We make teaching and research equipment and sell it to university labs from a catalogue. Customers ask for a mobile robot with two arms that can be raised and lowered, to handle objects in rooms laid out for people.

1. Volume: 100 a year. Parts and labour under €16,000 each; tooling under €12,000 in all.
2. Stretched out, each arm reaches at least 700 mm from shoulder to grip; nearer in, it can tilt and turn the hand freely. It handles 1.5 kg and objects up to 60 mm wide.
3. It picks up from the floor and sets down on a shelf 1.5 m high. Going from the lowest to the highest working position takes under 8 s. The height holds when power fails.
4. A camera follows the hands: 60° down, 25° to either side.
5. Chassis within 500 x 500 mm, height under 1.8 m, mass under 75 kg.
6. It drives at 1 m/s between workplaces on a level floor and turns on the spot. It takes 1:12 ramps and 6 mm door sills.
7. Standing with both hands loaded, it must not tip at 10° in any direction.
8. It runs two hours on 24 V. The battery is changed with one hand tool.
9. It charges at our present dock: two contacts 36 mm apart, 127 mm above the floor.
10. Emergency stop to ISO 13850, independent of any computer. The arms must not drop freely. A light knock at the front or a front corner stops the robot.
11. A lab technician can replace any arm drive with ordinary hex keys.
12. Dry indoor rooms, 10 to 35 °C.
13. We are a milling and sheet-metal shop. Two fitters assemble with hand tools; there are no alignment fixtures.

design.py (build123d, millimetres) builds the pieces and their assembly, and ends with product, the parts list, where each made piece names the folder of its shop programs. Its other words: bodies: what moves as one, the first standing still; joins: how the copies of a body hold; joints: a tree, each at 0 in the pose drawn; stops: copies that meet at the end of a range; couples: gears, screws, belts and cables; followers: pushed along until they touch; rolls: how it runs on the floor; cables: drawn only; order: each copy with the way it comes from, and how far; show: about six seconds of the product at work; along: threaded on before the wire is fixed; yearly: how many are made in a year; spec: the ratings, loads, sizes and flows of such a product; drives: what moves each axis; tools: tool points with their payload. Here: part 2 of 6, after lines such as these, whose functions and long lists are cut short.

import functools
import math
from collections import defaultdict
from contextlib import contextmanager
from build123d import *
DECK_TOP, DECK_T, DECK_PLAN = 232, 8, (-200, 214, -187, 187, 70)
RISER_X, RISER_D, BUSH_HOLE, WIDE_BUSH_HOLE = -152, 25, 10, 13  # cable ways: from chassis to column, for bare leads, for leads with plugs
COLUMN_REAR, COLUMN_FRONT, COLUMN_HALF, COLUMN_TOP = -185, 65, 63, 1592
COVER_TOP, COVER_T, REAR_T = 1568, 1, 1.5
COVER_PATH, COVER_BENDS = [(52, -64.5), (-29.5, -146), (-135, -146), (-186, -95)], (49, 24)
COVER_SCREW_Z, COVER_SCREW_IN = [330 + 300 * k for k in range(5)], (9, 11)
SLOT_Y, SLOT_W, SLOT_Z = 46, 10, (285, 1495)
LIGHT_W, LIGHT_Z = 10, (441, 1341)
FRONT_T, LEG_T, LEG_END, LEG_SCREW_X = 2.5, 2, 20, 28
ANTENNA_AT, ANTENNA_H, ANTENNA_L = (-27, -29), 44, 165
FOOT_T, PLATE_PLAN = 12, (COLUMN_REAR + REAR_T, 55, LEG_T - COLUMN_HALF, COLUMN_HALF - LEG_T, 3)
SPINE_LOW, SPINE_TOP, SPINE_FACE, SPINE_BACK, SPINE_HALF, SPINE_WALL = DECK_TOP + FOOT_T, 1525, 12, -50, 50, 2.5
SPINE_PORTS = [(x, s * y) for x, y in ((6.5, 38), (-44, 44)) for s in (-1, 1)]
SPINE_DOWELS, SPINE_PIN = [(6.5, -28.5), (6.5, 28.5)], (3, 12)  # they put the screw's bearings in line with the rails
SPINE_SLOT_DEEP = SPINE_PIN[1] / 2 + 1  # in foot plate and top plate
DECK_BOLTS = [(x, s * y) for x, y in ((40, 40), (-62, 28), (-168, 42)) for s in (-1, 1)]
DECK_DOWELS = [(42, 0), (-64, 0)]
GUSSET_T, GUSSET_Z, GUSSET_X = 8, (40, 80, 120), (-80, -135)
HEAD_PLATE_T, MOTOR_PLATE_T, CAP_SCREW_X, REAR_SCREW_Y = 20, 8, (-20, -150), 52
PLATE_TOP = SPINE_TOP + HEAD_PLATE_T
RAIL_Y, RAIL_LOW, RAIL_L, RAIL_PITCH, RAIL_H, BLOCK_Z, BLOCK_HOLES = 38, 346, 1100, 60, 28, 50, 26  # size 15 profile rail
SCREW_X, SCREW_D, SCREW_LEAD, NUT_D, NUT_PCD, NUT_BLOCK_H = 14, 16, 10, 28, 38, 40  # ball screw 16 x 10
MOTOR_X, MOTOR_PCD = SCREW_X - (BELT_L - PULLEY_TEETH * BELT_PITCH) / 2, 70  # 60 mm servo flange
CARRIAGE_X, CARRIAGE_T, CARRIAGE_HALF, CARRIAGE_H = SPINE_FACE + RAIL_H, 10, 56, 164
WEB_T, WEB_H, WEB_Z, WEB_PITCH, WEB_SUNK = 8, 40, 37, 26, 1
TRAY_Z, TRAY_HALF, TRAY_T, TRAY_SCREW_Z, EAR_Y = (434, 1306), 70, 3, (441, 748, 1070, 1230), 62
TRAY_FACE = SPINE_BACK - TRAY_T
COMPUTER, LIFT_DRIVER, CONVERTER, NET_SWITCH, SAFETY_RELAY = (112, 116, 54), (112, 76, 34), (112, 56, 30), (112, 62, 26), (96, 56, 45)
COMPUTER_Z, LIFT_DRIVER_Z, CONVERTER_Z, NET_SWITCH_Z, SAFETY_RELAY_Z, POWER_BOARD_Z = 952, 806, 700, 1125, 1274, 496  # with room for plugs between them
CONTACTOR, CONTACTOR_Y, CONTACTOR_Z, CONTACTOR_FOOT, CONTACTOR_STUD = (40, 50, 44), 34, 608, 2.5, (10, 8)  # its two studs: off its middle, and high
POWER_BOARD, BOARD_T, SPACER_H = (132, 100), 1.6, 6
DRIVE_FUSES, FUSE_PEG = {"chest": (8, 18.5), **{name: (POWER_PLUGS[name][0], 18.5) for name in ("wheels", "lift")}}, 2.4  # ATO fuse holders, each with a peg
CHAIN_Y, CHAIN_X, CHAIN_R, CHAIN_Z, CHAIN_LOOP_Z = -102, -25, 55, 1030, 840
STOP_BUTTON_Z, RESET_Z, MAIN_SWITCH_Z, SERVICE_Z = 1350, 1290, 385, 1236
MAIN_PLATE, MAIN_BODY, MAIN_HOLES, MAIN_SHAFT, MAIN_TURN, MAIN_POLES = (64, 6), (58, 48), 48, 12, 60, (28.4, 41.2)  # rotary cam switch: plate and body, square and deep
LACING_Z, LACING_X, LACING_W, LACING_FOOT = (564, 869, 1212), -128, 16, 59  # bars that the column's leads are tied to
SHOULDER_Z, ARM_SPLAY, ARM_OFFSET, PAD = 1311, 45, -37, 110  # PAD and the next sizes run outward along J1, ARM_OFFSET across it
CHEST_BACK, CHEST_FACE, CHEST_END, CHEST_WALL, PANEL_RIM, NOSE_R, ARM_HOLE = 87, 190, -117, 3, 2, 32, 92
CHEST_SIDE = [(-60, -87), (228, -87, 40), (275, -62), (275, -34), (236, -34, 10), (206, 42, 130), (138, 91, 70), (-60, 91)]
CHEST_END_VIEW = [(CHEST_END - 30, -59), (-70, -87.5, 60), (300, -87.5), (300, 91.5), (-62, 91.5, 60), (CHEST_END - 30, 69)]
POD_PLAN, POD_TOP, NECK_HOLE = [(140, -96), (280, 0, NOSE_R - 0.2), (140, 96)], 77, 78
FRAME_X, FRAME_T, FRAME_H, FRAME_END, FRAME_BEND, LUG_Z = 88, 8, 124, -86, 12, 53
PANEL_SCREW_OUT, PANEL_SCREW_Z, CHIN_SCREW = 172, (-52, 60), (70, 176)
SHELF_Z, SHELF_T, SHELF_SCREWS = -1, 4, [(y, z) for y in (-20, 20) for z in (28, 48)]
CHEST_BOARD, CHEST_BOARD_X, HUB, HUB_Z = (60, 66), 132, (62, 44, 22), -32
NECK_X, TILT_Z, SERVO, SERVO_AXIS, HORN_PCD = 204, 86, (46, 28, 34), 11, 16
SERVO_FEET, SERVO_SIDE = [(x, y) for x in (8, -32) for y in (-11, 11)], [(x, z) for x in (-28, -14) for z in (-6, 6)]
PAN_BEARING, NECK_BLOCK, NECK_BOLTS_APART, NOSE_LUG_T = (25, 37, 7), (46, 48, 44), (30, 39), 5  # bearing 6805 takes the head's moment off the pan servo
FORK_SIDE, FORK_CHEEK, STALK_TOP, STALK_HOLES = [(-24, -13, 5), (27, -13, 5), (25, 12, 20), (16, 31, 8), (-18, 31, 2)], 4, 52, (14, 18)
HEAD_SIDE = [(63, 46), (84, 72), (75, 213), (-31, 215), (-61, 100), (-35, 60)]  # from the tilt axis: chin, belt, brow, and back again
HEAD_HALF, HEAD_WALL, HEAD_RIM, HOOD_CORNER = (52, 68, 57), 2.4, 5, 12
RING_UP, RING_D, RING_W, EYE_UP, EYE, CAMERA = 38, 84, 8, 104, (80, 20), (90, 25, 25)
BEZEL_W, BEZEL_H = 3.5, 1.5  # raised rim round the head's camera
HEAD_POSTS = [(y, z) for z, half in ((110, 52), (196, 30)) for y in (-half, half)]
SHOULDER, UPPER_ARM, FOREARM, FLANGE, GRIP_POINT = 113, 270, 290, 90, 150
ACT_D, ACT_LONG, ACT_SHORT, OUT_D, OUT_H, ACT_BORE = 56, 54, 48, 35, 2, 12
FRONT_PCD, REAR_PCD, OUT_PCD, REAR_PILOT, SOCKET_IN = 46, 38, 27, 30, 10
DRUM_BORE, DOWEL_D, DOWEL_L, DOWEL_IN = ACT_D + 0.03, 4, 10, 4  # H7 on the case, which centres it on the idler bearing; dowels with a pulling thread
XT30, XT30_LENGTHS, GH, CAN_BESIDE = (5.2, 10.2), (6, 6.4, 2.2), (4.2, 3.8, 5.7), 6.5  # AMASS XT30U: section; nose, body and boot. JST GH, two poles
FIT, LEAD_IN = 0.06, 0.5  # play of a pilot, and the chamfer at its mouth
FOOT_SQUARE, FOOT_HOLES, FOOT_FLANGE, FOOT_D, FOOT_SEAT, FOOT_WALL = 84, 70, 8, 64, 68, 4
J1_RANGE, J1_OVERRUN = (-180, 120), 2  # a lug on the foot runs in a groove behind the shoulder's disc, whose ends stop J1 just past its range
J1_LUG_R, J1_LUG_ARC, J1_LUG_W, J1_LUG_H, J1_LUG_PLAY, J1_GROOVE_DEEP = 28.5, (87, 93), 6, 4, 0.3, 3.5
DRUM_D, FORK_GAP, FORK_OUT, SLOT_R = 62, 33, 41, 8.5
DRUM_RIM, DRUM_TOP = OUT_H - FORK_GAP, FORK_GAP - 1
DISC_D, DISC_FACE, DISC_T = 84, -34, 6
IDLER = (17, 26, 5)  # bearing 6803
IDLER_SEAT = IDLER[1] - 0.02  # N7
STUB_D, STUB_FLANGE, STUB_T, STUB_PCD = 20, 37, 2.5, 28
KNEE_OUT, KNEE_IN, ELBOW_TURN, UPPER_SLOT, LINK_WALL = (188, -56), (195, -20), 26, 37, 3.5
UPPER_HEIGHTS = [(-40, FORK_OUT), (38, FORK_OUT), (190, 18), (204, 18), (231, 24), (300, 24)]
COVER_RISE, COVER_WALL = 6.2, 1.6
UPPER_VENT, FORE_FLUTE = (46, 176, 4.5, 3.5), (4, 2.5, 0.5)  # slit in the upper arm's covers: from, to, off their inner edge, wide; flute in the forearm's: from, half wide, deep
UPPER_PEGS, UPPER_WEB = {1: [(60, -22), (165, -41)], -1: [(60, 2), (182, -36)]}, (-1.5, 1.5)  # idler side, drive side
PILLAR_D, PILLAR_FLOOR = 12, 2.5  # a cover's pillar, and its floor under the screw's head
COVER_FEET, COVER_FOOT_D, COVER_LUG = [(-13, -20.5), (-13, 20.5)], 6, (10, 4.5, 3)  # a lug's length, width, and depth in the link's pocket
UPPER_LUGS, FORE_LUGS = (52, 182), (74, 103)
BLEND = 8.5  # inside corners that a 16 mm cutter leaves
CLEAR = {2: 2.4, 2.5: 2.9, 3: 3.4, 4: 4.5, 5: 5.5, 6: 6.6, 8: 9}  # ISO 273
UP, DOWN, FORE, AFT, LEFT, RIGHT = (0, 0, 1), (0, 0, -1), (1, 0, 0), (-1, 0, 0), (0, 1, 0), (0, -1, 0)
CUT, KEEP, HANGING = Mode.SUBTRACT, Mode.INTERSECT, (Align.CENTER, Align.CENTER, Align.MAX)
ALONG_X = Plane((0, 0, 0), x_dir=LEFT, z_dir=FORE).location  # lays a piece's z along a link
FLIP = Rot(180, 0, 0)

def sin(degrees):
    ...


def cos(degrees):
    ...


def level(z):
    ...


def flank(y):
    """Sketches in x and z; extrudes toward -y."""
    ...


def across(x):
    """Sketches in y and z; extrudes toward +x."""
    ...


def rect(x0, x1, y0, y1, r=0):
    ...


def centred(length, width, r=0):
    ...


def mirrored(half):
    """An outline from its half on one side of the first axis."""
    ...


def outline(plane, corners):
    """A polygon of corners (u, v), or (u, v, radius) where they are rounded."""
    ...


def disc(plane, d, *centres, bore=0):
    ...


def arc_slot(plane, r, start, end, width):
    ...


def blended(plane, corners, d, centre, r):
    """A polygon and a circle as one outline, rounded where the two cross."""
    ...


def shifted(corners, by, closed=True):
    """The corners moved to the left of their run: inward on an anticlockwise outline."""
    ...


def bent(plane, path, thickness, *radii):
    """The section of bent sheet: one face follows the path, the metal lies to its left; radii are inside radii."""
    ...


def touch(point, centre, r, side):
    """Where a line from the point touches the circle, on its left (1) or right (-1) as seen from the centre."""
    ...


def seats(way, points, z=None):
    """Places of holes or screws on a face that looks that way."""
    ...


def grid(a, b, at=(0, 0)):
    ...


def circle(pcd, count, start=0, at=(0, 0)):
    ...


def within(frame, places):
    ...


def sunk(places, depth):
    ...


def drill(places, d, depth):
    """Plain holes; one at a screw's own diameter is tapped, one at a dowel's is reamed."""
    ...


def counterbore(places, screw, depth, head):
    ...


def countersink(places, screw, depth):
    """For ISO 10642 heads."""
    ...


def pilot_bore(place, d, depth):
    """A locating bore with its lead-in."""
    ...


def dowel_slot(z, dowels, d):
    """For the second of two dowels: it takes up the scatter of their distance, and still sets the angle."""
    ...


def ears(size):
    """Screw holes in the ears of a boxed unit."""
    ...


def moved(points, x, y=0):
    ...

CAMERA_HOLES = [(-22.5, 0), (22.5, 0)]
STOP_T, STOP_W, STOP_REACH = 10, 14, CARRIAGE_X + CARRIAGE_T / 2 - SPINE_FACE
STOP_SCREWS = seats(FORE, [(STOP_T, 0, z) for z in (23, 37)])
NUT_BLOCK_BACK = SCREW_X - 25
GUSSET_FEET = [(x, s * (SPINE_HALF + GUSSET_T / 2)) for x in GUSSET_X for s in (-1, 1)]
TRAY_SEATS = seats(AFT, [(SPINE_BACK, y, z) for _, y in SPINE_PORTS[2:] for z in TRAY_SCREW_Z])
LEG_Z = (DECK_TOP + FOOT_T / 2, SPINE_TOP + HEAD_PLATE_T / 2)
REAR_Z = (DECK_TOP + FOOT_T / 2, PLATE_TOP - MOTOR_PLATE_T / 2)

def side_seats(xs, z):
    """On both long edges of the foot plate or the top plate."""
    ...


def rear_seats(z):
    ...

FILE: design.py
def make_foot_plate():
    with BuildPart() as plate:
        extrude(outline(level(DECK_TOP), rect(*PLATE_PLAN)), FOOT_T)
        counterbore(seats(DOWN, SPINE_PORTS, DECK_TOP), 6, FOOT_T, 6.5)
        counterbore(seats(DOWN, GUSSET_FEET, DECK_TOP), 4, FOOT_T, 6)
        drill(seats(DOWN, DECK_BOLTS, DECK_TOP), 8, FOOT_T)
        drill(seats(DOWN, DECK_DOWELS[:1], DECK_TOP), 6, FOOT_T)
        extrude(dowel_slot(DECK_TOP, DECK_DOWELS, 6), FOOT_T, mode=CUT)
        drill(seats(DOWN, SPINE_DOWELS[:1], DECK_TOP), SPINE_PIN[0], FOOT_T)
        extrude(dowel_slot(SPINE_LOW, SPINE_DOWELS, SPINE_PIN[0]), -SPINE_SLOT_DEEP, mode=CUT)
        pilot_bore(Pos(SCREW_X, 0, DECK_TOP) * FLIP, 26, FOOT_T)  # H7: bearing 6000 floats here, 2 each way
        extrude(outline(level(DECK_TOP), rect(-168, -80, -28, 28, 10)), FOOT_T, mode=CUT)
        drill(side_seats([LEG_SCREW_X], LEG_Z[0]) + rear_seats(REAR_Z[0]), 4, 12)
    return plate.part


def make_gusset():
    x = SPINE_PORTS[2][0]
    with BuildPart() as gusset:
        extrude(outline(flank(GUSSET_T / 2), [(x + 11, 0), (x + 11, 132, 3), (x - 12, 132, 5), (GUSSET_X[1] - 12, 22, 5), (GUSSET_X[1] - 12, 0)]), GUSSET_T)
        drill(seats(LEFT, [(x, GUSSET_T / 2, z) for z in GUSSET_Z]), CLEAR[5], GUSSET_T)
        drill(seats(DOWN, [(x, 0, 0) for x in GUSSET_X]), 4, 14)
    return gusset.part


MOTOR_BOLTS, RETAINER_BOLTS = circle(MOTOR_PCD, 4, 45, (MOTOR_X, 0)), circle(40, 4, 45)
BEARING_SEAT = PLATE_TOP - 16


def make_top_plate():
    with BuildPart() as plate:
        extrude(outline(level(SPINE_TOP), rect(*PLATE_PLAN)), HEAD_PLATE_T)
        extrude(outline(level(SPINE_TOP), rect(-200, SPINE_BACK - 4, -70, 70)), HEAD_PLATE_T - MOTOR_PLATE_T, mode=CUT)
        extrude(outline(level(SPINE_TOP), rect(-35, -9, -44, 44, 8)), HEAD_PLATE_T, mode=CUT)
        counterbore(seats(UP, SPINE_PORTS, PLATE_TOP), 6, HEAD_PLATE_T, 7)
        drill(seats(UP, SPINE_DOWELS[:1], PLATE_TOP), SPINE_PIN[0], HEAD_PLATE_T)
        extrude(dowel_slot(SPINE_TOP, SPINE_DOWELS, SPINE_PIN[0]), SPINE_SLOT_DEEP, mode=CUT)
        pilot_bore(Pos(SCREW_X, 0, PLATE_TOP), 28, 16)  # two bearings 7001
        drill(seats(UP, [(SCREW_X, 0)], PLATE_TOP), 23, HEAD_PLATE_T)
        drill(seats(UP, moved(RETAINER_BOLTS, SCREW_X), PLATE_TOP), 4, 11)
        for (x, y), d in [((MOTOR_X, 0), 50.5)] + [(p, CLEAR[5]) for p in MOTOR_BOLTS]:  # slots: the motor slides to tighten the belt
            extrude(outline(level(SPINE_TOP), rect(x - d / 2 - 2, x + d / 2 + 2, y - d / 2, y + d / 2, d / 2)), HEAD_PLATE_T, mode=CUT)
        extrude(outline(level(SPINE_TOP), rect(-168, -132, -42, 42, 10)), HEAD_PLATE_T, mode=CUT)
        drill(side_seats([LEG_SCREW_X], LEG_Z[1]) + side_seats(CAP_SCREW_X, REAR_Z[1]) + rear_seats(REAR_Z[1]), 4, 11)
    return plate.part


def make_bearing_retainer():
    with BuildPart() as ring:
        extrude(outline(level(0), centred(42, 42, 6)), 3)
        drill([Pos(0, 0, 3)], 24, 3)
        drill(seats(UP, RETAINER_BOLTS, 3), CLEAR[4], 3)
    return ring.part


def make_stop_block():  # carries a buffer
    reach = STOP_REACH + 9
    with BuildPart() as block:
        extrude(outline(flank(STOP_W / 2), [(0, 0), (reach, 0), (reach, 13, 3), (STOP_T, 13, 5.5), (STOP_T, 45, 3), (0, 45)]), STOP_W)
        drill(STOP_SCREWS, CLEAR[5], STOP_T)
        drill([Pos(STOP_REACH, 0, 0) * FLIP], 4, 13)
    return block.part


CARRIAGE_FACE = CARRIAGE_X + CARRIAGE_T
BLOCKS_AT = grid(2 * RAIL_Y, 2 * BLOCK_Z)
BLOCK_SEATS = seats(FORE, [(CARRIAGE_FACE, *p) for at in BLOCKS_AT for p in grid(BLOCK_HOLES, BLOCK_HOLES, at)])
NUT_SEATS = seats(FORE, [(CARRIAGE_FACE, *p) for p in grid(24, 11, (0, 8))])
NUT_BOLTS = [(NUT_PCD / 2 * cos(a), NUT_PCD / 2 * sin(a)) for a in (0, 45, 135, 180, 225, 315)]
WEBS_AT = grid(2 * SLOT_Y, 2 * WEB_Z)
WEB_BOLTS = [(y, z + s * WEB_PITCH / 2) for y, z in WEBS_AT for s in (-1, 1)]
CHAIN_ARM_SEATS = seats(RIGHT, [(CARRIAGE_X + CARRIAGE_T / 2, -CARRIAGE_HALF, z) for z in (-13, -4)])
CABLE_Z = 9  # height at which the leads pass between the webs


def make_carriage_plate():
    with BuildPart() as plate:
        extrude(outline(across(CARRIAGE_X), centred(2 * CARRIAGE_HALF, CARRIAGE_H, 3)), CARRIAGE_T)
        for y in (-SLOT_Y, SLOT_Y):  # grooves that locate the webs
            extrude(outline(across(CARRIAGE_FACE - WEB_SUNK), rect(y - WEB_T / 2 - 0.1, y + WEB_T / 2 + 0.1, -CARRIAGE_H, CARRIAGE_H)), WEB_SUNK, mode=CUT)
        counterbore(BLOCK_SEATS, 4, CARRIAGE_T, 6)
        counterbore(NUT_SEATS, 5, CARRIAGE_T, 5.5)
        drill(seats(FORE, [(CARRIAGE_FACE, *p) for p in WEB_BOLTS]), 4, CARRIAGE_T)
        extrude(outline(across(CARRIAGE_X), rect(-CARRIAGE_HALF - 9, 5 - SLOT_Y, CABLE_Z - 9, CABLE_Z + 9, 4.5)), CARRIAGE_T, mode=CUT)  # passes the leads' plugs on edge
        drill(CHAIN_ARM_SEATS, 3, 10)
    return plate.part


def make_nut_block():
    with BuildPart() as block:
        extrude(outline(level(-NUT_BLOCK_H / 2), [(NUT_BLOCK_BACK, -20, 8), (CARRIAGE_X, -20), (CARRIAGE_X, 20), (NUT_BLOCK_BACK, 20, 8)]), NUT_BLOCK_H)
        pilot_bore(Pos(SCREW_X, 0, -NUT_BLOCK_H / 2) * FLIP, NUT_D + FIT, NUT_BLOCK_H)
        drill(seats(DOWN, moved(NUT_BOLTS, SCREW_X), -NUT_BLOCK_H / 2), 5, 14)
        drill(sunk(NUT_SEATS, CARRIAGE_T), 5, 11)
    return block.part


WEB_FROM, WEB_TO = CARRIAGE_FACE - WEB_SUNK, FRAME_X - FRAME_T


def make_web():
    with BuildPart() as web:
        extrude(outline(flank(WEB_T / 2), rect(WEB_FROM, WEB_TO, -WEB_H / 2, WEB_H / 2)), WEB_T)
        drill(seats(FORE, [(WEB_TO, 0, s * WEB_PITCH / 2) for s in (-1, 1)]), CLEAR[4], WEB_TO - WEB_FROM)
    return web.part


FRAME_WAY, FRAME_WAY_Z, DUCT_W, DUCT_HALF, DUCT_TAB = 22, 7, 6.2, 7.5, 2.5  # the frame's hole passes an XT60 or a USB plug beside the other lead
DUCT_SCREW = (-3, -10)


def make_cable_duct():
    """Guides the chest's leads through the column's slot. It is open above, and goes in from the front once they are threaded with their plugs on."""
    with BuildPart() as duct:
        extrude(outline(across(WEB_FROM + 0.2), rect(-WEB_T / 2, WEB_T / 2, CABLE_Z - DUCT_HALF, CABLE_Z + DUCT_HALF)), WEB_TO - WEB_FROM)
        extrude(disc(across(WEB_TO + 0.2), FRAME_WAY - 0.5, (0, FRAME_WAY_Z)), FRAME_T - 0.2 + DUCT_TAB)
        extrude(outline(across(FRAME_X), rect(DUCT_SCREW[0] - 5, DUCT_SCREW[0] + 5, DUCT_SCREW[1] - 5, FRAME_WAY_Z - 5, 3)), DUCT_TAB)
        extrude(outline(across(WEB_FROM), [(-DUCT_W / 2, CABLE_Z - 6, 2), (DUCT_W / 2, CABLE_Z - 6, 2), (DUCT_W / 2, WEB_Z), (-DUCT_W / 2, WEB_Z)]), 50, mode=CUT)
        drill(seats(FORE, [(FRAME_X + DUCT_TAB, *DUCT_SCREW)]), CLEAR[3], DUCT_TAB)
    return duct.part


DUCT_SEAT = seats(FORE, [(FRAME_X, DUCT_SCREW[0] - SLOT_Y, DUCT_SCREW[1])])
CHAIN_END = (18, 26, 22)
CHAIN_END_HOLES = seats(FORE, [(CHAIN_END[0] / 2, y, 0) for y in (-9, 9)])
CHAIN_ENDS_AT = (Pos(CHAIN_X, CHAIN_Y, -8.5), Pos(CHAIN_X - 2 * CHAIN_R, CHAIN_Y, CHAIN_Z))
ANCHOR_SEATS = seats(AFT, [(TRAY_FACE, -EAR_Y + 4, CHAIN_Z + z) for z in (-9, 9)])


def make_chain_arm():
    x = CHAIN_X + CHAIN_END[0] / 2
    with BuildPart() as arm:
        extrude(bent(level(-17.5), [(CARRIAGE_FACE, -CARRIAGE_HALF), (x, -CARRIAGE_HALF), (x, CHAIN_Y - 15)], 2, 2), 18)
        drill(sunk(CHAIN_ARM_SEATS, -2), CLEAR[3], 2)
        drill(sunk(within(CHAIN_ENDS_AT[0], CHAIN_END_HOLES), -2), CLEAR[3], 2)
    return arm.part


def make_chain_anchor():
    x, y = CHAIN_X - 2 * CHAIN_R + CHAIN_END[0] / 2, -TRAY_HALF - 4
    with BuildPart() as anchor:
        extrude(bent(level(CHAIN_Z - 16), [(TRAY_FACE - 2, y + 24), (TRAY_FACE - 2, y), (x, y), (x, CHAIN_Y - 15)], 2, 2), 32)
        drill(sunk(ANCHOR_SEATS, -2), CLEAR[3], 2)
        drill(sunk(within(CHAIN_ENDS_AT[1], CHAIN_END_HOLES), -2), CLEAR[3], 2)
    return anchor.part


def on_tray(z):
    return Plane((TRAY_FACE, 0, z), x_dir=RIGHT, z_dir=AFT).location


def board_holes(size):
    return grid(size[0] - 8, size[1] - 8)


TRAY_UNITS = {"Computer": (COMPUTER, COMPUTER_Z), "Lift driver": (LIFT_DRIVER, LIFT_DRIVER_Z), "Converter": (CONVERTER, CONVERTER_Z), "Network switch": (NET_SWITCH, NET_SWITCH_Z), "Safety relay": (SAFETY_RELAY, SAFETY_RELAY_Z)}
CONTACTORS_AT = [on_tray(CONTACTOR_Z) * Pos(s * CONTACTOR_Y, 0, 0) for s in (-1, 1)]
CONTACTOR_EARS = [(s * (CONTACTOR[0] / 2 + 6), 0) for s in (-1, 1)]


LACING_FEET = [(s * LACING_FOOT, 0) for s in (-1, 1)]


def make_lacing_bar():
    deep, foot = TRAY_FACE - LACING_X, LACING_FOOT - 7
    with BuildPart() as bar:
        extrude(bent(flank(LACING_W / 2), [(-foot, 1.5), (1.5 - TRAY_HALF, 1.5), (1.5 - TRAY_HALF, deep), (TRAY_HALF - 1.5, deep), (TRAY_HALF - 1.5, 1.5), (foot, 1.5)], 1.5, 1.5), LACING_W)
        drill(seats(UP, LACING_FEET, 1.5), CLEAR[3], 1.5)
        drill(seats(UP, LACING_FEET, deep + 1.5), 6.5, 1.5)  # driver holes
        drill(seats(UP, [(10 * k, 0) for k in range(-5, 6)], deep + 1.5), 4, 1.5)  # for cable ties
    return bar.part


def make_tray():
    with BuildPart() as tray:
        extrude(outline(across(TRAY_FACE), rect(-TRAY_HALF, TRAY_HALF, *TRAY_Z, 5)), TRAY_T)
        for (_, length, _), z in TRAY_UNITS.values():
            extrude(outline(across(TRAY_FACE), rect(-38, 38, z - length / 2, z + length / 2, 8)), TRAY_T, mode=CUT)
        drill(sunk(TRAY_SEATS, -TRAY_T), CLEAR[4], TRAY_T)
        drill([seat for at in CONTACTORS_AT for seat in within(at, seats(UP, CONTACTOR_EARS, 0))], 3, TRAY_T)
        drill([seat for size, z in TRAY_UNITS.values() for seat in within(on_tray(z), seats(UP, ears(size), 0))], 3, TRAY_T)
        drill(within(on_tray(POWER_BOARD_Z), seats(UP, board_holes(POWER_BOARD), 0)) + ANCHOR_SEATS, 3, TRAY_T)
        drill([seat for z in LACING_Z for seat in within(on_tray(z), seats(UP, LACING_FEET, 0))], 3, TRAY_T)
    return tray.part


def facet_point(k, along, under=0):
    """On the right cover's front (0) or rear (1) facet, from its free edge, and under its skin."""
    (x, y), run = (COVER_PATH[0], -1) if k == 0 else (COVER_PATH[-1], 1)
    return (x + run * (along + under) * cos(45), y + (under - along) * sin(45))


def cover_seats(k, side, under=0):
    x, y = facet_point(k, COVER_SCREW_IN[k], under)
    return seats((1 - 2 * k, side, 0), [(x, -side * y, z) for z in COVER_SCREW_Z])


LIP_ROOT = COLUMN_HALF + COVER_PATH[0][1]  # minus how far the cover's edge stops short of the core
FRONT_OUTLINE = mirrored([
    (COLUMN_FRONT - 8.5, -8, 1), (COLUMN_FRONT - FRONT_T, -8, 1), (COLUMN_FRONT - FRONT_T, LEG_T - COLUMN_HALF, 1), (LEG_END, LEG_T - COLUMN_HALF), (LEG_END, -COLUMN_HALF),
    facet_point(0, 5 + LIP_ROOT / sin(45), 5), facet_point(0, 17, 5), facet_point(0, 17, COVER_T), facet_point(0, COVER_T + LIP_ROOT / sin(45), COVER_T), (COLUMN_FRONT, -COLUMN_HALF, 1)])
LIGHT_CHANNEL = rect(COLUMN_FRONT - 6.5, COLUMN_FRONT - FRONT_T, -6, 6)


def make_front_panel():
    with BuildPart() as panel:
        extrude(outline(level(DECK_TOP), FRONT_OUTLINE), COVER_TOP - DECK_TOP)
        extrude(outline(level(DECK_TOP), LIGHT_CHANNEL), COVER_TOP - DECK_TOP, mode=CUT)
        for y in (-SLOT_Y, SLOT_Y):
            extrude(outline(across(COLUMN_FRONT - FRONT_T), rect(y - SLOT_W / 2, y + SLOT_W / 2, *SLOT_Z, SLOT_W / 2)), FRONT_T, mode=CUT)
        extrude(outline(across(COLUMN_FRONT - FRONT_T), rect(-LIGHT_W / 2, LIGHT_W / 2, *LIGHT_Z, LIGHT_W / 2)), FRONT_T, mode=CUT)
        drill(cover_seats(0, -1, COVER_T) + cover_seats(0, 1, COVER_T), 3, 5.1 - COVER_T)
        drill(sunk([seat for z in LEG_Z for seat in side_seats([LEG_SCREW_X], z)], -LEG_T), CLEAR[4], LEG_T)
    return panel.part


def make_light_line():
    """Bedded in silicone; the gaps at its ends take up its growth over 35 K."""
    half = LIGHT_W / 2 - 0.1
    with BuildPart() as strip:
        extrude(outline(level(0), rect(-half, half, LIGHT_Z[0] + 0.8, LIGHT_Z[1] - 0.8, half)), FRONT_T)
    return strip.part


def on_rear(z, y=0):
    return Plane((COLUMN_REAR, y, z), x_dir=RIGHT, z_dir=AFT).location


MAIN_BOLTS = grid(MAIN_HOLES, MAIN_HOLES)


def make_rear_panel():
    end = facet_point(1, 22, COVER_T)
    corner = (COLUMN_REAR, end[1] + end[0] - COLUMN_REAR)
    with BuildPart() as panel:
        extrude(bent(level(DECK_TOP), [(end[0], -end[1]), (corner[0], -corner[1]), corner, end], REAR_T, 1.5), COVER_TOP - DECK_TOP)
        drill(cover_seats(1, -1, COVER_T) + cover_seats(1, 1, COVER_T), 4.2, REAR_T)  # for clinch nuts
        drill(sunk([seat for z in REAR_Z for seat in rear_seats(z)], -REAR_T), CLEAR[4], REAR_T)
        drill([on_rear(STOP_BUTTON_Z), on_rear(RESET_Z), on_rear(SERVICE_Z)], 22.3, REAR_T)
        drill([on_rear(MAIN_SWITCH_Z)], MAIN_SHAFT, REAR_T)
        drill(within(on_rear(MAIN_SWITCH_Z), seats(UP, MAIN_BOLTS, 0)), CLEAR[4], REAR_T)
        for z in (low + 12 * k for low in (470, 810, 1430) for k in range(6)):  # vents
            extrude(outline(across(COLUMN_REAR), rect(-45, 45, z, z + 4, 2)), REAR_T, mode=CUT)
    return panel.part


def cover_path(side):
    """The skin of the right (-1) or left (1) cover, with the metal to its left."""
    path = [(x, -side * y) for x, y in COVER_PATH]
    return (path, COVER_BENDS) if side > 0 else (path[::-1], COVER_BENDS[::-1])


def make_side_cover(side):
    path, radii = cover_path(side)
    with BuildPart() as cover:
        extrude(bent(level(DECK_TOP), path, COVER_T, *radii), COVER_TOP - DECK_TOP)
        drill(cover_seats(0, side) + cover_seats(1, side), CLEAR[3], COVER_T)
    return cover.part


def make_right_cover():
    return make_side_cover(-1)


def make_left_cover():
    return make_side_cover(1)


def make_cover_lid():
    front, knee, heel, rear = COVER_PATH
    inner = -COLUMN_HALF - 0.3
    with BuildPart() as lid:
        extrude(outline(level(-COVER_T / 2), [front, (*knee, COVER_BENDS[0] + COVER_T), (*heel, COVER_BENDS[1] + COVER_T), rear, (rear[0], inner), (front[0], inner)]), COVER_T)
    return lid.part


def make_top_cap():
    plan = rect(COLUMN_REAR, COLUMN_FRONT, -COLUMN_HALF, COLUMN_HALF, 1)
    with BuildPart() as cap:
        extrude(outline(level(COVER_TOP), plan), COLUMN_TOP - COVER_TOP)
        chamfer(cap.edges().group_by(Axis.Z)[-1], 0.6)
        extrude(outline(level(COVER_TOP), shifted(plan, LEG_T)), COLUMN_TOP - COVER_TOP - 3, mode=CUT)
        for x in CAP_SCREW_X:  # tabs under the covers
            for y in (LEG_T - COLUMN_HALF, COLUMN_HALF):
                extrude(outline(flank(y), [(x - 9, REAR_Z[1] - 7, 4), (x + 9, REAR_Z[1] - 7, 4), (x + 20, COVER_TOP), (x - 20, COVER_TOP)]), LEG_T)
        drill(sunk(side_seats(CAP_SCREW_X, REAR_Z[1]), -LEG_T), CLEAR[4], LEG_T)
        drill(seats(UP, [ANTENNA_AT], COLUMN_TOP), CLEAR[6], 3)
    return cap.part


# ================================================================ chest; z = 0 at the shoulders
def splayed(u, d, side=-1):
    """In plan: d outward along that side's J1, u across it toward the nose."""
    return (d * cos(ARM_SPLAY) + u * sin(ARM_SPLAY), side * (d * sin(ARM_SPLAY) - u * cos(ARM_SPLAY)))


def arm_plane(d, side=-1):
    """Sketches in u and z; extrudes outward on the right side, inward on the left."""
    return Plane((*splayed(0, d, side), 0), x_dir=(*splayed(1, 0, side), 0), z_dir=(*splayed(0, -side, side), 0))


def pad_seats(points, d, side):
    return seats((*splayed(0, 1, side), 0), [(*splayed(u, d, side), z) for u, z in points])


FOOT_BOLTS, CORE_LUGS = grid(FOOT_HOLES, FOOT_HOLES, (ARM_OFFSET, 0)), [(ARM_OFFSET, -LUG_Z)]
LID_BOLTS, LID_FLOOR = [splayed(ARM_OFFSET, PAD - FRAME_T / 2, side) for side in (-1, 1)], 4
NECK_BOLTS = grid(*NECK_BOLTS_APART)
HUB_AT = Plane((FRAME_X, 0, HUB_Z), x_dir=LEFT, z_dir=FORE).location
SHELF_SEATS = seats(FORE, [(FRAME_X, *p) for p in SHELF_SCREWS])


def make_chest_frame():
    corner = (FRAME_X, FRAME_X - PAD / cos(ARM_SPLAY))
    with BuildPart() as frame:
        extrude(bent(level(-FRAME_H / 2), mirrored([splayed(FRAME_END, PAD), corner]), FRAME_T, FRAME_BEND), FRAME_H)
        drill(seats(FORE, [(FRAME_X, *p) for p in WEB_BOLTS]), CLEAR[4], FRAME_T)
        drill(seats(FORE, [(FRAME_X, -SLOT_Y, FRAME_WAY_Z)]), FRAME_WAY, FRAME_T)
        drill(DUCT_SEAT, 3, FRAME_T)
        drill(SHELF_SEATS, 4, FRAME_T)
        drill(seats(UP, LID_BOLTS, FRAME_H / 2), 3, 11)
        drill(within(HUB_AT, seats(UP, ears(HUB), 0)), 3, FRAME_T)
        for side in (-1, 1):
            drill(pad_seats(FOOT_BOLTS, PAD, side), 5, FRAME_T)
            drill(pad_seats(CORE_LUGS, PAD, side), 4, FRAME_T)
            drill(pad_seats([(ARM_OFFSET, 0)], PAD, side), 44, FRAME_T)
    return frame.part

def make_neck_shelf():
    half = CHEST_BOARD[1] / 2 + 2
    with BuildPart() as shelf:
        extrude(bent(flank(half), [(FRAME_X, 56), (FRAME_X, SHELF_Z - SHELF_T), (NECK_X + 22, SHELF_Z - SHELF_T)], SHELF_T, 5), 2 * half)
        extrude(outline(level(-10), mirrored([(0, -half - 1), (164, -half - 1), (NECK_X + 22, -23, 4)])), 70, mode=KEEP)
        drill(sunk(SHELF_SEATS, -SHELF_T), CLEAR[4], SHELF_T)
        drill(seats(UP, moved(SERVO_FEET, NECK_X), SHELF_Z), CLEAR[2.5], SHELF_T)
        drill(seats(UP, moved(NECK_BOLTS, NECK_X), SHELF_Z), CLEAR[3], SHELF_T)
        drill([Pos(NECK_X, 0, SHELF_Z)], 21, SHELF_T)  # for the servo's idler
        drill(seats(UP, moved(board_holes(CHEST_BOARD), CHEST_BOARD_X), SHELF_Z), 3, SHELF_T)
    return shelf.part


def chest_plan(face, end, back):
    return mirrored([*back, (*splayed(end, face), 2), (face / cos(ARM_SPLAY), 0, NOSE_R + face - CHEST_FACE)])


@functools.cache
def chest_body(face, wall=0):
    """The chest out to that face, and that far under its top, bottom and ends; with a wall it is open toward the column."""
    gap = COLUMN_HALF + 3
    back = [(0, -20), splayed(CHEST_END + wall, 60)] if wall else [(COLUMN_FRONT + 3, -gap), (CHEST_BACK / cos(ARM_SPLAY) - gap, -gap), splayed(CHEST_END, CHEST_BACK)]
    with BuildPart() as body:
        extrude(outline(level(-100), chest_plan(face, CHEST_END + wall, back)), 200)
        extrude(outline(flank(250), shifted(CHEST_SIDE, wall)), 500, mode=KEEP)
        for side in (-1, 1):
            extrude(outline(arm_plane(0, side), shifted(CHEST_END_VIEW, wall)), 300, both=True, mode=KEEP)
    return body.part


def panel_seats(side):
    """The screws of a white panel: two through the chest's end, one from below."""
    return seats((*splayed(-1, 0, side), 0), [(*splayed(CHEST_END, PANEL_SCREW_OUT, side), z) for z in PANEL_SCREW_Z]) + seats(DOWN, [splayed(*CHIN_SCREW, side)], CHEST_SIDE[0][1])


CORE_FACE, LUG_T = CHEST_FACE - CHEST_WALL, 8
END_Z, NOSE_X, VENT = (-62, 69), POD_PLAN[0][0], (130, 18, 72)  # a vent's place and size, and where the chest's shell is parted


def end_plane(side):
    """On the chest's end: sketches outward and in z; extrudes outward on the right side, inward on the left."""
    return Plane((*splayed(CHEST_END, 0, side), 0), x_dir=(*splayed(0, 1, side), 0), z_dir=(*splayed(side, 0, side), 0))


@functools.cache
def chest_core():
    """The dark shell of the chest without its two ends, before it is parted."""
    low, high = CHEST_SIDE[0][1], CHEST_SIDE[-1][1]
    with BuildPart() as panel_room:
        extrude(outline(flank(100), [(x + 3, z, r) for x, z, r in shifted(CHEST_SIDE, PANEL_RIM - 0.3)]), 200)
        extrude(outline(level(-100), chest_plan(CORE_FACE, CHEST_END, [(0, -20)])), 200, mode=CUT)
    with BuildPart() as seam:
        extrude(bent(flank(100), [(166, 72), (238, 12), (270, 10)], 1, 30), 200)
        extrude(outline(level(0), shifted(POD_PLAN, 0.8)), POD_TOP, mode=CUT)
    with BuildPart() as pod:
        extrude(outline(level(-50), POD_PLAN), POD_TOP + 50)
        fillet(pod.edges().group_by(Axis.Z)[-1], 2)
        add([panel_room.part, seam.part], mode=CUT)
    with BuildPart() as lugs:  # the neck's screws hold the nose under the shelf
        for side in (-1, 1):
            extrude(outline(level(SHELF_Z - SHELF_T), [(NECK_X - 21, side * 15.5), (260, side * 15.5), (260, side * 28), (NECK_X - 21, side * 28)]), NOSE_LUG_T, dir=DOWN)
        extrude(outline(level(-50), shifted(POD_PLAN, 1)), 50, mode=KEEP)
        drill(seats(UP, moved(NECK_BOLTS, NECK_X), SHELF_Z - SHELF_T), CLEAR[3], NOSE_LUG_T)
    with BuildPart() as core:
        add([chest_body(CORE_FACE), pod.part])
        add(chest_body(CORE_FACE - CHEST_WALL, CHEST_WALL), mode=CUT)
        extrude(outline(level(-26), shifted(POD_PLAN, 3.5)), POD_TOP - CHEST_WALL + 26, mode=CUT)
        add(lugs.part)
        drill(seats(UP, [(NECK_X, 0)], POD_TOP + 10), NECK_HOLE, 15)
        drill(seats(DOWN, moved(SERVO_FEET + NECK_BOLTS, NECK_X), low), 7, 10)  # driver holes
        extrude(disc(level(FRAME_H / 2), 12, *LID_BOLTS), high - 1 - FRAME_H / 2)  # two screws hold the top, which lifts off boards, plugs and the arms' bolts
        counterbore(seats(UP, LID_BOLTS, high), 3, high - FRAME_H / 2, high - FRAME_H / 2 - LID_FLOOR)
        for side in (-1, 1):
            window = [(CHEST_END + CHEST_WALL, END_Z[0]), (-66, -78), (50, -78), (50, low + CHEST_WALL), (95, low + CHEST_WALL), (95, 0, 10), (20, 76, 10), (-70, 76), (CHEST_END + CHEST_WALL, END_Z[1])]
            extrude(outline(arm_plane(CORE_FACE - 2, side), window), 4, both=True, mode=CUT)  # behind the white panel
            for u, z in CORE_LUGS:
                extrude(outline(arm_plane(PAD + LUG_T / 2, side), [(u - 9, z + 8, 3), (u + 9, z + 8, 3), (u + 22, low + 1), (u - 22, low + 1)]), LUG_T / 2, both=True)
            drill(pad_seats(CORE_LUGS, PAD + LUG_T, side), CLEAR[4], LUG_T)
            drill(panel_seats(side)[-1:], CLEAR[3], CHEST_WALL)
            extrude(outline(end_plane(side), rect(CHEST_BACK - 5, CHEST_FACE, *END_Z)), CHEST_WALL + 1, both=True, mode=CUT)
    return core.part


def nose_room(mode):
    extrude(outline(level(END_Z[0]), rect(NOSE_X, 300, -200, 200)), 200, mode=mode)


def make_chest_nose():
    with BuildPart() as nose:
        add(chest_core())
        nose_room(KEEP)
    return nose.part


def make_chest_half(keep):
    """Built askew by ARM_SPLAY, as it lies in the printer."""
    with BuildPart() as half:
        add(chest_core())
        nose_room(CUT)
        split(bisect_by=Plane.XY, keep=keep)
    with BuildPart() as turned:
        add(half.part, rotation=(0, 0, ARM_SPLAY))
    return turned.part


def make_chest_top():
    return make_chest_half(Keep.TOP)


def make_chest_bottom():
    return make_chest_half(Keep.BOTTOM)


def make_chest_end():
    with BuildPart() as end:
        extrude(outline(level(0), rect(CHEST_BACK, CORE_FACE, *END_Z)), CHEST_WALL)
        extrude(outline(level(0), [(x + VENT[0], z, r) for x, z, r in centred(*VENT[1:], 4)]), CHEST_WALL, mode=CUT)
        drill(seats(UP, [(PANEL_SCREW_OUT, z) for z in PANEL_SCREW_Z], CHEST_WALL), CLEAR[3], CHEST_WALL)
    return end.part


def make_right_chest_panel():
    """Built askew by ARM_SPLAY, as it lies in the printer."""
    with BuildPart() as panel:
        add(chest_body(CHEST_FACE, PANEL_RIM))
        extrude(outline(level(-100), chest_plan(CORE_FACE, CHEST_END - 5, [(-80, -100)])), 200, mode=CUT)
        split(bisect_by=flank(-0.2), keep=Keep.TOP)
        for z in PANEL_SCREW_Z:  # lugs
            extrude(outline(arm_plane(PANEL_SCREW_OUT - 6), rect(CHEST_END + CHEST_WALL, CHEST_END + CHEST_WALL + 12, z - 5, z + 5)), CORE_FACE - PANEL_SCREW_OUT + 7)
        low = CHEST_SIDE[0][1] + CHEST_WALL
        extrude(outline(arm_plane(CHIN_SCREW[1] - 6), rect(CHIN_SCREW[0] - 6, CHIN_SCREW[0] + 6, low, low + 12)), CORE_FACE - CHIN_SCREW[1] + 7)
        drill(sunk(panel_seats(-1), CHEST_WALL), 3, 12)
        drill(pad_seats([(ARM_OFFSET, 0)], CHEST_FACE, -1), ARM_HOLE, CHEST_WALL)
    with BuildPart() as turned:
        add(panel.part, rotation=(0, 0, ARM_SPLAY))
    return turned.part


def make_left_chest_panel():
    with BuildPart() as panel:
        add(make_right_chest_panel())
        mirror(about=Plane.XZ, mode=Mode.REPLACE)
    return panel.part


# ================================================================ neck and head; origin on the tilt axis
HORN_Y = SERVO[2] / 2 + 2
PAN_HORN, CRADLE_FLOOR = SHELF_Z + SERVO[2] + 2 - TILT_Z, SERVO_AXIS - SERVO[0]
CRADLE_LOW = CRADLE_FLOOR - 6
TILT_SERVO_AT = Plane((0, 0, 0), x_dir=UP, z_dir=RIGHT).location
SERVO_SIDE_SEATS = seats(LEFT, [(x, SERVO[1] / 2, z) for x, z in SERVO_SIDE])
HORN_SEATS = seats(UP, circle(HORN_PCD, 4), HORN_Y) + seats(DOWN, circle(HORN_PCD, 4), -HORN_Y)


PAN_SEAT = PAN_BEARING[1] - 0.02  # N7


def make_neck_block():
    length, width, height = NECK_BLOCK
    with BuildPart() as block:
        extrude(outline(level(0), centred(length, width, 4)), height)
        extrude(outline(level(0), centred(length + 2, SERVO[1] + 2)), SERVO[2] + 1, mode=CUT)
        pilot_bore(Pos(0, 0, height), PAN_SEAT, PAN_BEARING[2])
        drill([Pos(0, 0, height)], 33, height - SERVO[2])
        drill(seats(DOWN, NECK_BOLTS, 0), 3, 11)
    return block.part


def make_neck_cradle():
    back = -SERVO[1] / 2
    with BuildPart() as cradle:
        extrude(outline(level(CRADLE_LOW), rect(back - 4, -back, -16, 16, 1)), CRADLE_FLOOR - CRADLE_LOW)
        extrude(outline(level(CRADLE_LOW), [(back - 4, -16, 1), (back, -16), (back, 16), (back - 4, 16, 1)]), -8 - CRADLE_LOW)
        extrude(disc(level(PAN_HORN), PAN_BEARING[0] + 0.01), CRADLE_LOW - PAN_HORN)  # k5
        chamfer(cradle.edges().group_by(Axis.Z)[0], LEAD_IN)
        counterbore(seats(UP, circle(HORN_PCD, 4), CRADLE_FLOOR), 2, CRADLE_FLOOR - PAN_HORN, 2.5)
        drill(sunk(within(TILT_SERVO_AT, SERVO_SIDE_SEATS), -4), CLEAR[2.5], 4)
    return cradle.part


def make_neck_fork():
    half, top = HORN_Y + FORK_CHEEK, FORK_SIDE[-1][1]
    with BuildPart() as fork:
        extrude(outline(flank(half), FORK_SIDE), 2 * half)
        extrude(outline(across(-40), [(-HORN_Y, -20), (HORN_Y, -20), (HORN_Y, top - 6), (-HORN_Y, top - 6)]), 80, mode=CUT)
        extrude(outline(level(top - 1), rect(-12, 10, -13, 13, 2)), STALK_TOP - top + 1)
        drill(sunk(within(TILT_SERVO_AT, HORN_SEATS), -FORK_CHEEK), CLEAR[2], FORK_CHEEK)
        drill(STALK_SEATS, 3, 10)
        drill([Pos(-1, 0, STALK_TOP)], WIDE_BUSH_HOLE, STALK_TOP - top + 6)  # for the head's leads
    return fork.part


STALK_SEATS = seats(UP, grid(*STALK_HOLES, (-1, 0)), STALK_TOP)
BELT = Vector(HEAD_SIDE[1][0] - HEAD_SIDE[4][0], 0, HEAD_SIDE[1][1] - HEAD_SIDE[4][1]).normalized()
BROW = Vector(HEAD_SIDE[2][0] - HEAD_SIDE[1][0], 0, HEAD_SIDE[2][1] - HEAD_SIDE[1][1]).normalized()
FACE_AT = Plane((HEAD_SIDE[1][0], 0, HEAD_SIDE[1][1]), x_dir=LEFT, z_dir=Vector(LEFT).cross(BROW)).location
FACE_T, RING_BOARD_IN, RING_BOARD_D, RING_LEDS, RING_FIRST, RING_PLUG = 3, 11, 84, 12, 15, 4
CAMERA_BACK = -FACE_T - CAMERA[2]
EYE_POSTS, RING_POSTS = [(x, EYE_UP - 19) for x in (-32, 32)], circle(44, 3, 90, (0, RING_UP))
HEAD_JOINT_X = -22  # where the face's posts meet the back's


@functools.cache
def head_body(wall=0, ends=0):
    """The head that far under its skin; ends: another depth under face, back and chin."""
    chin, belt, crown = HEAD_HALF
    plane = Plane((HEAD_SIDE[1][0], 0, HEAD_SIDE[1][1]), x_dir=LEFT, z_dir=BELT)
    front_view = [(-chin + 8, -45), (chin - 8, -45), (belt, 0), (crown - 2.5, 165), (2.5 - crown, 165), (-belt, 0)]
    with BuildPart() as body:
        extrude(outline(flank(100), shifted([(*c, r) for c, r in zip(HEAD_SIDE, (6, 8, 0, 0, 12, 10))], ends or wall)), 200)
        if ends:
            split(bisect_by=level(HEAD_SIDE[2][1] - wall), keep=Keep.BOTTOM)
        extrude(outline(plane, shifted(front_view, wall)), 200, both=True, mode=KEEP)
        fillet([e for e in body.edges() if e.center().Z > HEAD_SIDE[2][1] - 8 and abs(e.center().Y) > 40], 16 - wall)
    return body.part


def head_zone(rim, gap=0, drop=0):
    """Side view of what the white hood takes: above the belt, and a rim short of face and back."""
    _, front, brow, nape, rear, _ = HEAD_SIDE
    corners = [(front[0], front[1] - rim - drop, HOOD_CORNER + rim), (2 * brow[0] - front[0], 2 * brow[1] - front[1]), (2 * nape[0] - rear[0], 2 * nape[1] - rear[1]), (rear[0], rear[1] - rim - drop, HOOD_CORNER + rim)]
    return outline(flank(100), shifted(corners, rim + gap))


def make_head_hood():
    with BuildPart() as hood:
        add(head_body())
        add(head_body(HEAD_WALL), mode=CUT)
        extrude(head_zone(HEAD_RIM, 0.15, -2), 200, mode=KEEP)
    return hood.part


FACE_PARTING = Plane(FACE_AT * Pos(0, 0, -HEAD_RIM - 6))


@functools.cache
def head_frame():
    """Face, chin and back before they are parted: the dark shell with a lip under the hood's front and rear edges."""
    with BuildPart() as lips:
        add(head_body(HEAD_WALL + 0.25))
        extrude(head_zone(HEAD_RIM + 4, 0, 1), 200, mode=CUT)
    with BuildPart() as frame:
        add(head_body())
        extrude(head_zone(HEAD_RIM, 0, -2), 200, mode=CUT)
        add(lips.part)
        add(head_body(HEAD_WALL + 2, FACE_T), mode=CUT)
    return frame.part


def make_head_back():
    with BuildPart() as posts:
        extrude(disc(across(HEAD_JOINT_X), 10, *HEAD_POSTS), -60)
        add(head_body(1), mode=KEEP)
    with BuildPart() as back:
        add(head_frame())
        split(bisect_by=FACE_PARTING, keep=Keep.BOTTOM)
        add(posts.part)
        extrude(outline(level(STALK_TOP), rect(-16, 14, -17, 17, 3)), 10)
        drill(sunk(STALK_SEATS, -10), CLEAR[3], 10)
        drill([Pos(-1, 0, STALK_TOP + 10)], WIDE_BUSH_HOLE, 10)
        drill(seats(FORE, [(HEAD_JOINT_X, *p) for p in HEAD_POSTS]), CLEAR[3], 3)
        drill(seats(FORE, [(HEAD_JOINT_X - 3, *p) for p in HEAD_POSTS]), 6.5, 60)
    return back.part


def make_head_face():
    face = Plane(FACE_AT)
    with BuildPart() as posts:
        extrude(disc(across(HEAD_JOINT_X), 8, *HEAD_POSTS), 120)
        split(bisect_by=face.offset(-1), keep=Keep.BOTTOM)
    with BuildPart() as front:
        add(head_frame())
        split(bisect_by=FACE_PARTING, keep=Keep.TOP)
        add(posts.part)
        extrude(disc(face.offset(-1), 8, *EYE_POSTS), 1 + CAMERA_BACK)
        extrude(disc(face.offset(-1), 7, *RING_POSTS), 1 - RING_BOARD_IN)
        extrude(disc(face, RING_D + 0.3, (0, RING_UP), bore=RING_D - 2 * RING_W - 0.3), -2, mode=CUT)
        for x, y in circle(RING_D - RING_W, RING_LEDS, RING_FIRST, (0, RING_UP)):  # a window over each lamp; the lowest two run on through the chin's inner corner
            extrude(disc(face, 5, (x, y)), -2 * FACE_T, mode=CUT)
        window = rect(-EYE[0] / 2, EYE[0] / 2, EYE_UP - EYE[1] / 2, EYE_UP + EYE[1] / 2, 9)
        loft([outline(face.offset(z), shifted(window, -out)) for z, out in ((0, BEZEL_W + BEZEL_H), (BEZEL_H, BEZEL_W))], ruled=True)
        extrude(outline(face.offset(BEZEL_H), window), -FACE_T - BEZEL_H, mode=CUT)
        drill(seats(AFT, [(HEAD_JOINT_X, *p) for p in HEAD_POSTS]), 2.3, 12)
        drill(within(FACE_AT, seats(DOWN, EYE_POSTS, CAMERA_BACK)), 2.3, 12)
        drill(within(FACE_AT, seats(DOWN, RING_POSTS, -RING_BOARD_IN)), 2.3, RING_BOARD_IN - 1.4)
    return front.part


def make_light_ring():
    with BuildPart() as ring:
        extrude(disc(level(0), RING_D, bore=RING_D - 2 * RING_W), 2)
    return ring.part


def make_camera_plate():
    with BuildPart() as plate:
        extrude(outline(level(0), rect(-38, 38, EYE_POSTS[0][1] - 6, EYE_UP + 6, 3)), 2)
        drill(seats(UP, EYE_POSTS + moved(CAMERA_HOLES, 0, EYE_UP), 2), CLEAR[3], 2)
    return plate.part


def make_ring_board():
    with BuildPart() as board:
        extrude(disc(level(0), RING_BOARD_D), BOARD_T)
        drill(seats(UP, moved(RING_POSTS, 0, -RING_UP), BOARD_T), 3.2, BOARD_T)
    return board.part


def make_board(size):
    with BuildPart() as board:
        extrude(outline(level(0), centred(*size)), BOARD_T)
        drill(seats(UP, board_holes(size), BOARD_T), 3.2, BOARD_T)
    return board.part


def make_power_board():
    with BuildPart() as board:
        add(make_board(POWER_BOARD))
        drill(seats(UP, DRIVE_FUSES.values(), BOARD_T), FUSE_PEG, BOARD_T)
    return board.part


def make_chest_board():
    return make_board(CHEST_BOARD)


# ================================================================ arm
OUT_BOLTS, OUT_DOWELS, FRONT_BOLTS, REAR_BOLTS = circle(OUT_PCD, 6, 30), circle(OUT_PCD, 2, 60), circle(FRONT_PCD, 6), circle(REAR_PCD, 4, 45)
STUB_BOLTS = circle(STUB_PCD, 3, 60)
DRUM_SEAT, FORK_T = DRUM_RIM + ACT_LONG, FORK_OUT - FORK_GAP
J1_AT = Pos(FOOT_SEAT - SHOULDER, 0, 0) * ALONG_X  # J1's front face, from J2


def make_arm_foot():
    top = FOOT_SEAT + FOOT_WALL
    with BuildPart() as foot:
        extrude(outline(level(0), centred(FOOT_SQUARE, FOOT_SQUARE, 7)), FOOT_FLANGE)
        extrude(disc(level(0), FOOT_D), top)
        extrude(arc_slot(level(top), J1_LUG_R, *J1_LUG_ARC, J1_LUG_W), J1_LUG_H)  # J1's stop
        pilot_bore(FLIP, ACT_D + 0.2, FOOT_SEAT)
        drill([Pos(0, 0, top)], OUT_D + 2, FOOT_WALL)
        countersink(seats(UP, FRONT_BOLTS, top), 3, FOOT_WALL)
        drill(seats(UP, grid(FOOT_HOLES, FOOT_HOLES), FOOT_FLANGE), CLEAR[5], FOOT_FLANGE)
        extrude(outline(level(0), rect(0, FOOT_SQUARE, -5.5, 5.5)), FOOT_SEAT - ACT_LONG + SOCKET_IN + CAN_BESIDE + 5, mode=CUT)  # for J1's plugs
    return foot.part


def drum_features(place):
    """Bore for a long actuator, its four screws and the idler bearing's seat."""
    pilot_bore(place * Pos(0, 0, DRUM_RIM) * FLIP, DRUM_BORE, ACT_LONG)
    pilot_bore(place * Pos(0, 0, DRUM_TOP), IDLER_SEAT, IDLER[2])
    drill([place * Pos(0, 0, DRUM_TOP)], 23, DRUM_TOP - DRUM_SEAT)
    counterbore(within(place, seats(UP, REAR_BOLTS, DRUM_TOP)), 3, DRUM_TOP - DRUM_SEAT, 4)


def fork_features():
    """The lower cheek takes an actuator's output, the upper one the stub axle."""
    counterbore(within(FLIP, seats(UP, OUT_BOLTS, FORK_OUT)), 3, FORK_T, 3.5)
    drill(within(FLIP, seats(UP, OUT_DOWELS, FORK_OUT)), DOWEL_D, FORK_T)
    drill([Pos(0, 0, FORK_OUT)], STUB_FLANGE + 0.5, STUB_T)
    pilot_bore(Pos(0, 0, FORK_OUT - STUB_T), STUB_D, FORK_T - STUB_T)
    drill(seats(UP, STUB_BOLTS, FORK_OUT), 3, FORK_T)


def fork_slot(end, turn=0):
    plane = Plane(Rot(0, 0, turn) * flank(100).location)
    extrude(outline(plane, [(-70, -FORK_GAP), (end, -FORK_GAP, SLOT_R), (end, FORK_GAP, SLOT_R), (-70, FORK_GAP)]), 200, mode=CUT)


SHOULDER_FLOOR, SHOULDER_HALF, SHOULDER_TRIM = -36, 27, DISC_FACE + BLEND


def make_shoulder():
    back = FOOT_SEAT + OUT_H - SHOULDER
    groove = (J1_LUG_ARC[0] - J1_RANGE[1] - J1_OVERRUN, J1_LUG_ARC[1] - J1_RANGE[0] + J1_OVERRUN)
    with BuildPart() as shoulder:
        extrude(blended(level(DRUM_RIM), mirrored([(DISC_FACE - 1, -DISC_D), (DISC_FACE, -DISC_D), (DISC_FACE, -SHOULDER_HALF, BLEND), (0, -SHOULDER_HALF)]), DRUM_D, (0, 0), BLEND), DRUM_TOP - DRUM_RIM)
        extrude(disc(across(SHOULDER_TRIM), 3 * DISC_D, bore=DISC_D), -DISC_D, mode=CUT)
        extrude(disc(across(DISC_FACE), DISC_D), -DISC_T)
        extrude(disc(across(back), OUT_D), DISC_FACE - back)
        extrude(arc_slot(across(DISC_FACE - DISC_T), J1_LUG_R, *groove, J1_LUG_W + 2 * J1_LUG_PLAY), J1_GROOVE_DEEP, mode=CUT)  # for the foot's lug
        drum_features(Location())
        extrude(disc(across(SHOULDER_FLOOR), 40), 80, mode=CUT)  # reaches J1's screws
        drill(within(J1_AT, seats(UP, OUT_BOLTS, 10)), CLEAR[3], 10)
        drill(within(J1_AT, seats(UP, OUT_DOWELS, 10)), DOWEL_D, 10)
        drill([J1_AT * Pos(0, 0, 10)], WIDE_BUSH_HOLE, 10)
        extrude(outline(level(DRUM_RIM), rect(-32, -20, -8.5, 8.5, 3.2)), 14, mode=CUT)  # the plug slides in here
    return shoulder.part


ELBOW_AT = Pos(UPPER_ARM, 0, 0) * Rot(0, 0, ELBOW_TURN)
ROOT_R = DRUM_D / 2


def upper_plan(inset=0, end=None):
    """The upper arm from above: round at the shoulder, bowed outward at its knee. end: stops that far short of the elbow."""
    outer, inner = touch(KNEE_OUT, (0, 0), ROOT_R, -1), touch(KNEE_IN, (0, 0), ROOT_R, 1)
    elbow = [touch(KNEE_OUT, (UPPER_ARM, 0), ROOT_R - 6, 1), touch(KNEE_IN, (UPPER_ARM, 0), 19, -1)]
    if end:
        reach = [(p[0] - UPPER_ARM) * cos(ELBOW_TURN) + p[1] * sin(ELBOW_TURN) for p in (KNEE_OUT, KNEE_IN, *elbow)]
        elbow = [tuple(a + (b - a) * (-end - reach[k]) / (reach[k + 2] - reach[k]) for a, b in zip(knee, elbow[k])) for k, knee in enumerate((KNEE_OUT, KNEE_IN))]
    root = [(-ROOT_R, p[1] + (knee[1] - p[1]) * (-ROOT_R - p[0]) / (knee[0] - p[0]), ROOT_R) for p, knee in ((outer, KNEE_OUT), (inner, KNEE_IN))]
    return shifted([root[0], (*KNEE_OUT, 14), *elbow, (*KNEE_IN, 14), root[1]], inset)


def upper_side(lift=0):
    return outline(flank(100), mirrored([(x, -h - lift) for x, h in UPPER_HEIGHTS]))


def upper_pocket(z, inset=0):
    _, knee_out, end_out, end_in, knee_in, _ = plan = upper_plan(LINK_WALL, ROOT_R + 1)
    start = [(42, a[1] + (b[1] - a[1]) * (42 - a[0]) / (b[0] - a[0]), 5.5) for a, b in ((plan[0], knee_out), (plan[-1], knee_in))]
    return outline(level(z), shifted([start[0], knee_out, (*end_out[:2], 5.5), (*end_in[:2], 5.5), knee_in, start[1]], inset))


def make_upper_arm():
    with BuildPart() as arm:
        extrude(outline(level(-FORK_OUT), upper_plan()), 2 * FORK_OUT)
        extrude(upper_side(), 200, mode=KEEP)
        extrude(disc(level(DRUM_RIM), DRUM_D, (UPPER_ARM, 0)), DRUM_TOP - DRUM_RIM)
        fillet([e for e in arm.edges().filter_by(Axis.Z) if UPPER_ARM - ROOT_R < e.center().X < UPPER_ARM], BLEND)
        fork_slot(UPPER_SLOT)
        extrude(upper_pocket(UPPER_WEB[1]), FORK_OUT, mode=CUT)
        extrude(upper_pocket(UPPER_WEB[0]), -FORK_OUT, mode=CUT)
        drum_features(ELBOW_AT)
        extrude(outline(Plane(ELBOW_AT * Pos(0, 0, DRUM_RIM)), rect(-46, -18, -6, 6, 5.5)), DRUM_SEAT - 5 - DRUM_RIM, mode=CUT)  # for J3's plug
        fork_features()
        drill(seats(UP, UPPER_PEGS[1] + UPPER_PEGS[-1], UPPER_WEB[1]), 3, UPPER_WEB[1] - UPPER_WEB[0])
    return arm.part


def pillars(pegs, web, side, within_body):
    """A cover's pillars down to the link's web, each with a way for its screw and the hex key."""
    foot = web[1] if side > 0 else -web[0]
    with BuildPart() as posts:
        extrude(disc(level(foot), PILLAR_D, *pegs[side]), 60)
        add(within_body, mode=KEEP)
    add(posts.part)
    counterbore(seats(UP, pegs[side], 60), 3, 60 - foot, 60 - foot - PILLAR_FLOOR)


def cover_screws(pegs, web, side):
    """Where the heads of a cover's screws sit, in its link's frame."""
    return seats((0, 0, side), pegs[side], (web[1] if side > 0 else web[0]) + side * PILLAR_FLOOR)


def feet_and_lugs(pocket, rims, within_body):
    """Two feet stand on the fork's cheek, and four lugs in the link's pocket take side pushes off the screws."""
    length, wide, deep = COVER_LUG
    with BuildPart() as lugs:
        for x, rim in rims:
            extrude(outline(level(rim - deep), rect(x - length / 2, x + length / 2, -70, 70)), 20)
        extrude(pocket(0, 0.3), 60, mode=KEEP)
        extrude(pocket(0, wide), 60, mode=CUT)
        extrude(disc(level(FORK_OUT), COVER_FOOT_D, *COVER_FEET), COVER_RISE)
        add(within_body, mode=KEEP)
    add(lugs.part)


def upper_crown(drop):
    """The faceted top of the upper arm's covers."""
    rows = [(-40, -31, 33), (38, -37, 23), (190, -56, -19), (204, -52, -14), (231, -44, 3), (262, -34, 22)]
    with BuildPart() as crown:
        loft([outline(across(x), [(a - 8, -20), (b + 8, -20), (b + 8, h + 0.8 - drop), (b - 10, h + COVER_RISE - drop), (a + 10, h + COVER_RISE - drop), (a - 8, h + 0.8 - drop)]) for (x, a, b), (_, h) in zip(rows, UPPER_HEIGHTS)], ruled=True)
    return crown.part


def upper_vent():
    start, end, off, wide = UPPER_VENT
    x, y = touch(KNEE_IN, (0, 0), ROOT_R, 1)
    edge = Plane((x, y, 0), x_dir=(KNEE_IN[0] - x, KNEE_IN[1] - y, 0), z_dir=UP)
    return outline(edge, rect(start - x, end - x, -off - wide, -off, wide / 2))


def make_upper_cover(side):
    with BuildPart() as room:
        extrude(outline(level(0), upper_plan(1.2 + COVER_WALL, ROOT_R + 1)), 60)
        add(upper_crown(COVER_WALL), mode=KEEP)
    with BuildPart() as cover:
        extrude(outline(level(0), upper_plan(1.2, ROOT_R + 1)), 60)
        add(upper_crown(0), mode=KEEP)
        add(room.part, mode=CUT)
        extrude(upper_side(0.15), 200, mode=CUT)
        extrude(upper_vent(), 60, mode=CUT)
        (x0, h0), (x1, h1) = UPPER_HEIGHTS[1:3]
        feet_and_lugs(upper_pocket, [(x, h0 + (h1 - h0) * (x - x0) / (x1 - x0)) for x in UPPER_LUGS], upper_crown(0.8))
        pillars(UPPER_PEGS, UPPER_WEB, side, upper_crown(0.8))
        if side < 0:
            mirror(about=Plane.XY, mode=Mode.REPLACE)
    return cover.part


def make_upper_idler_cover():
    return make_upper_cover(1)


def make_upper_drive_cover():
    return make_upper_cover(-1)
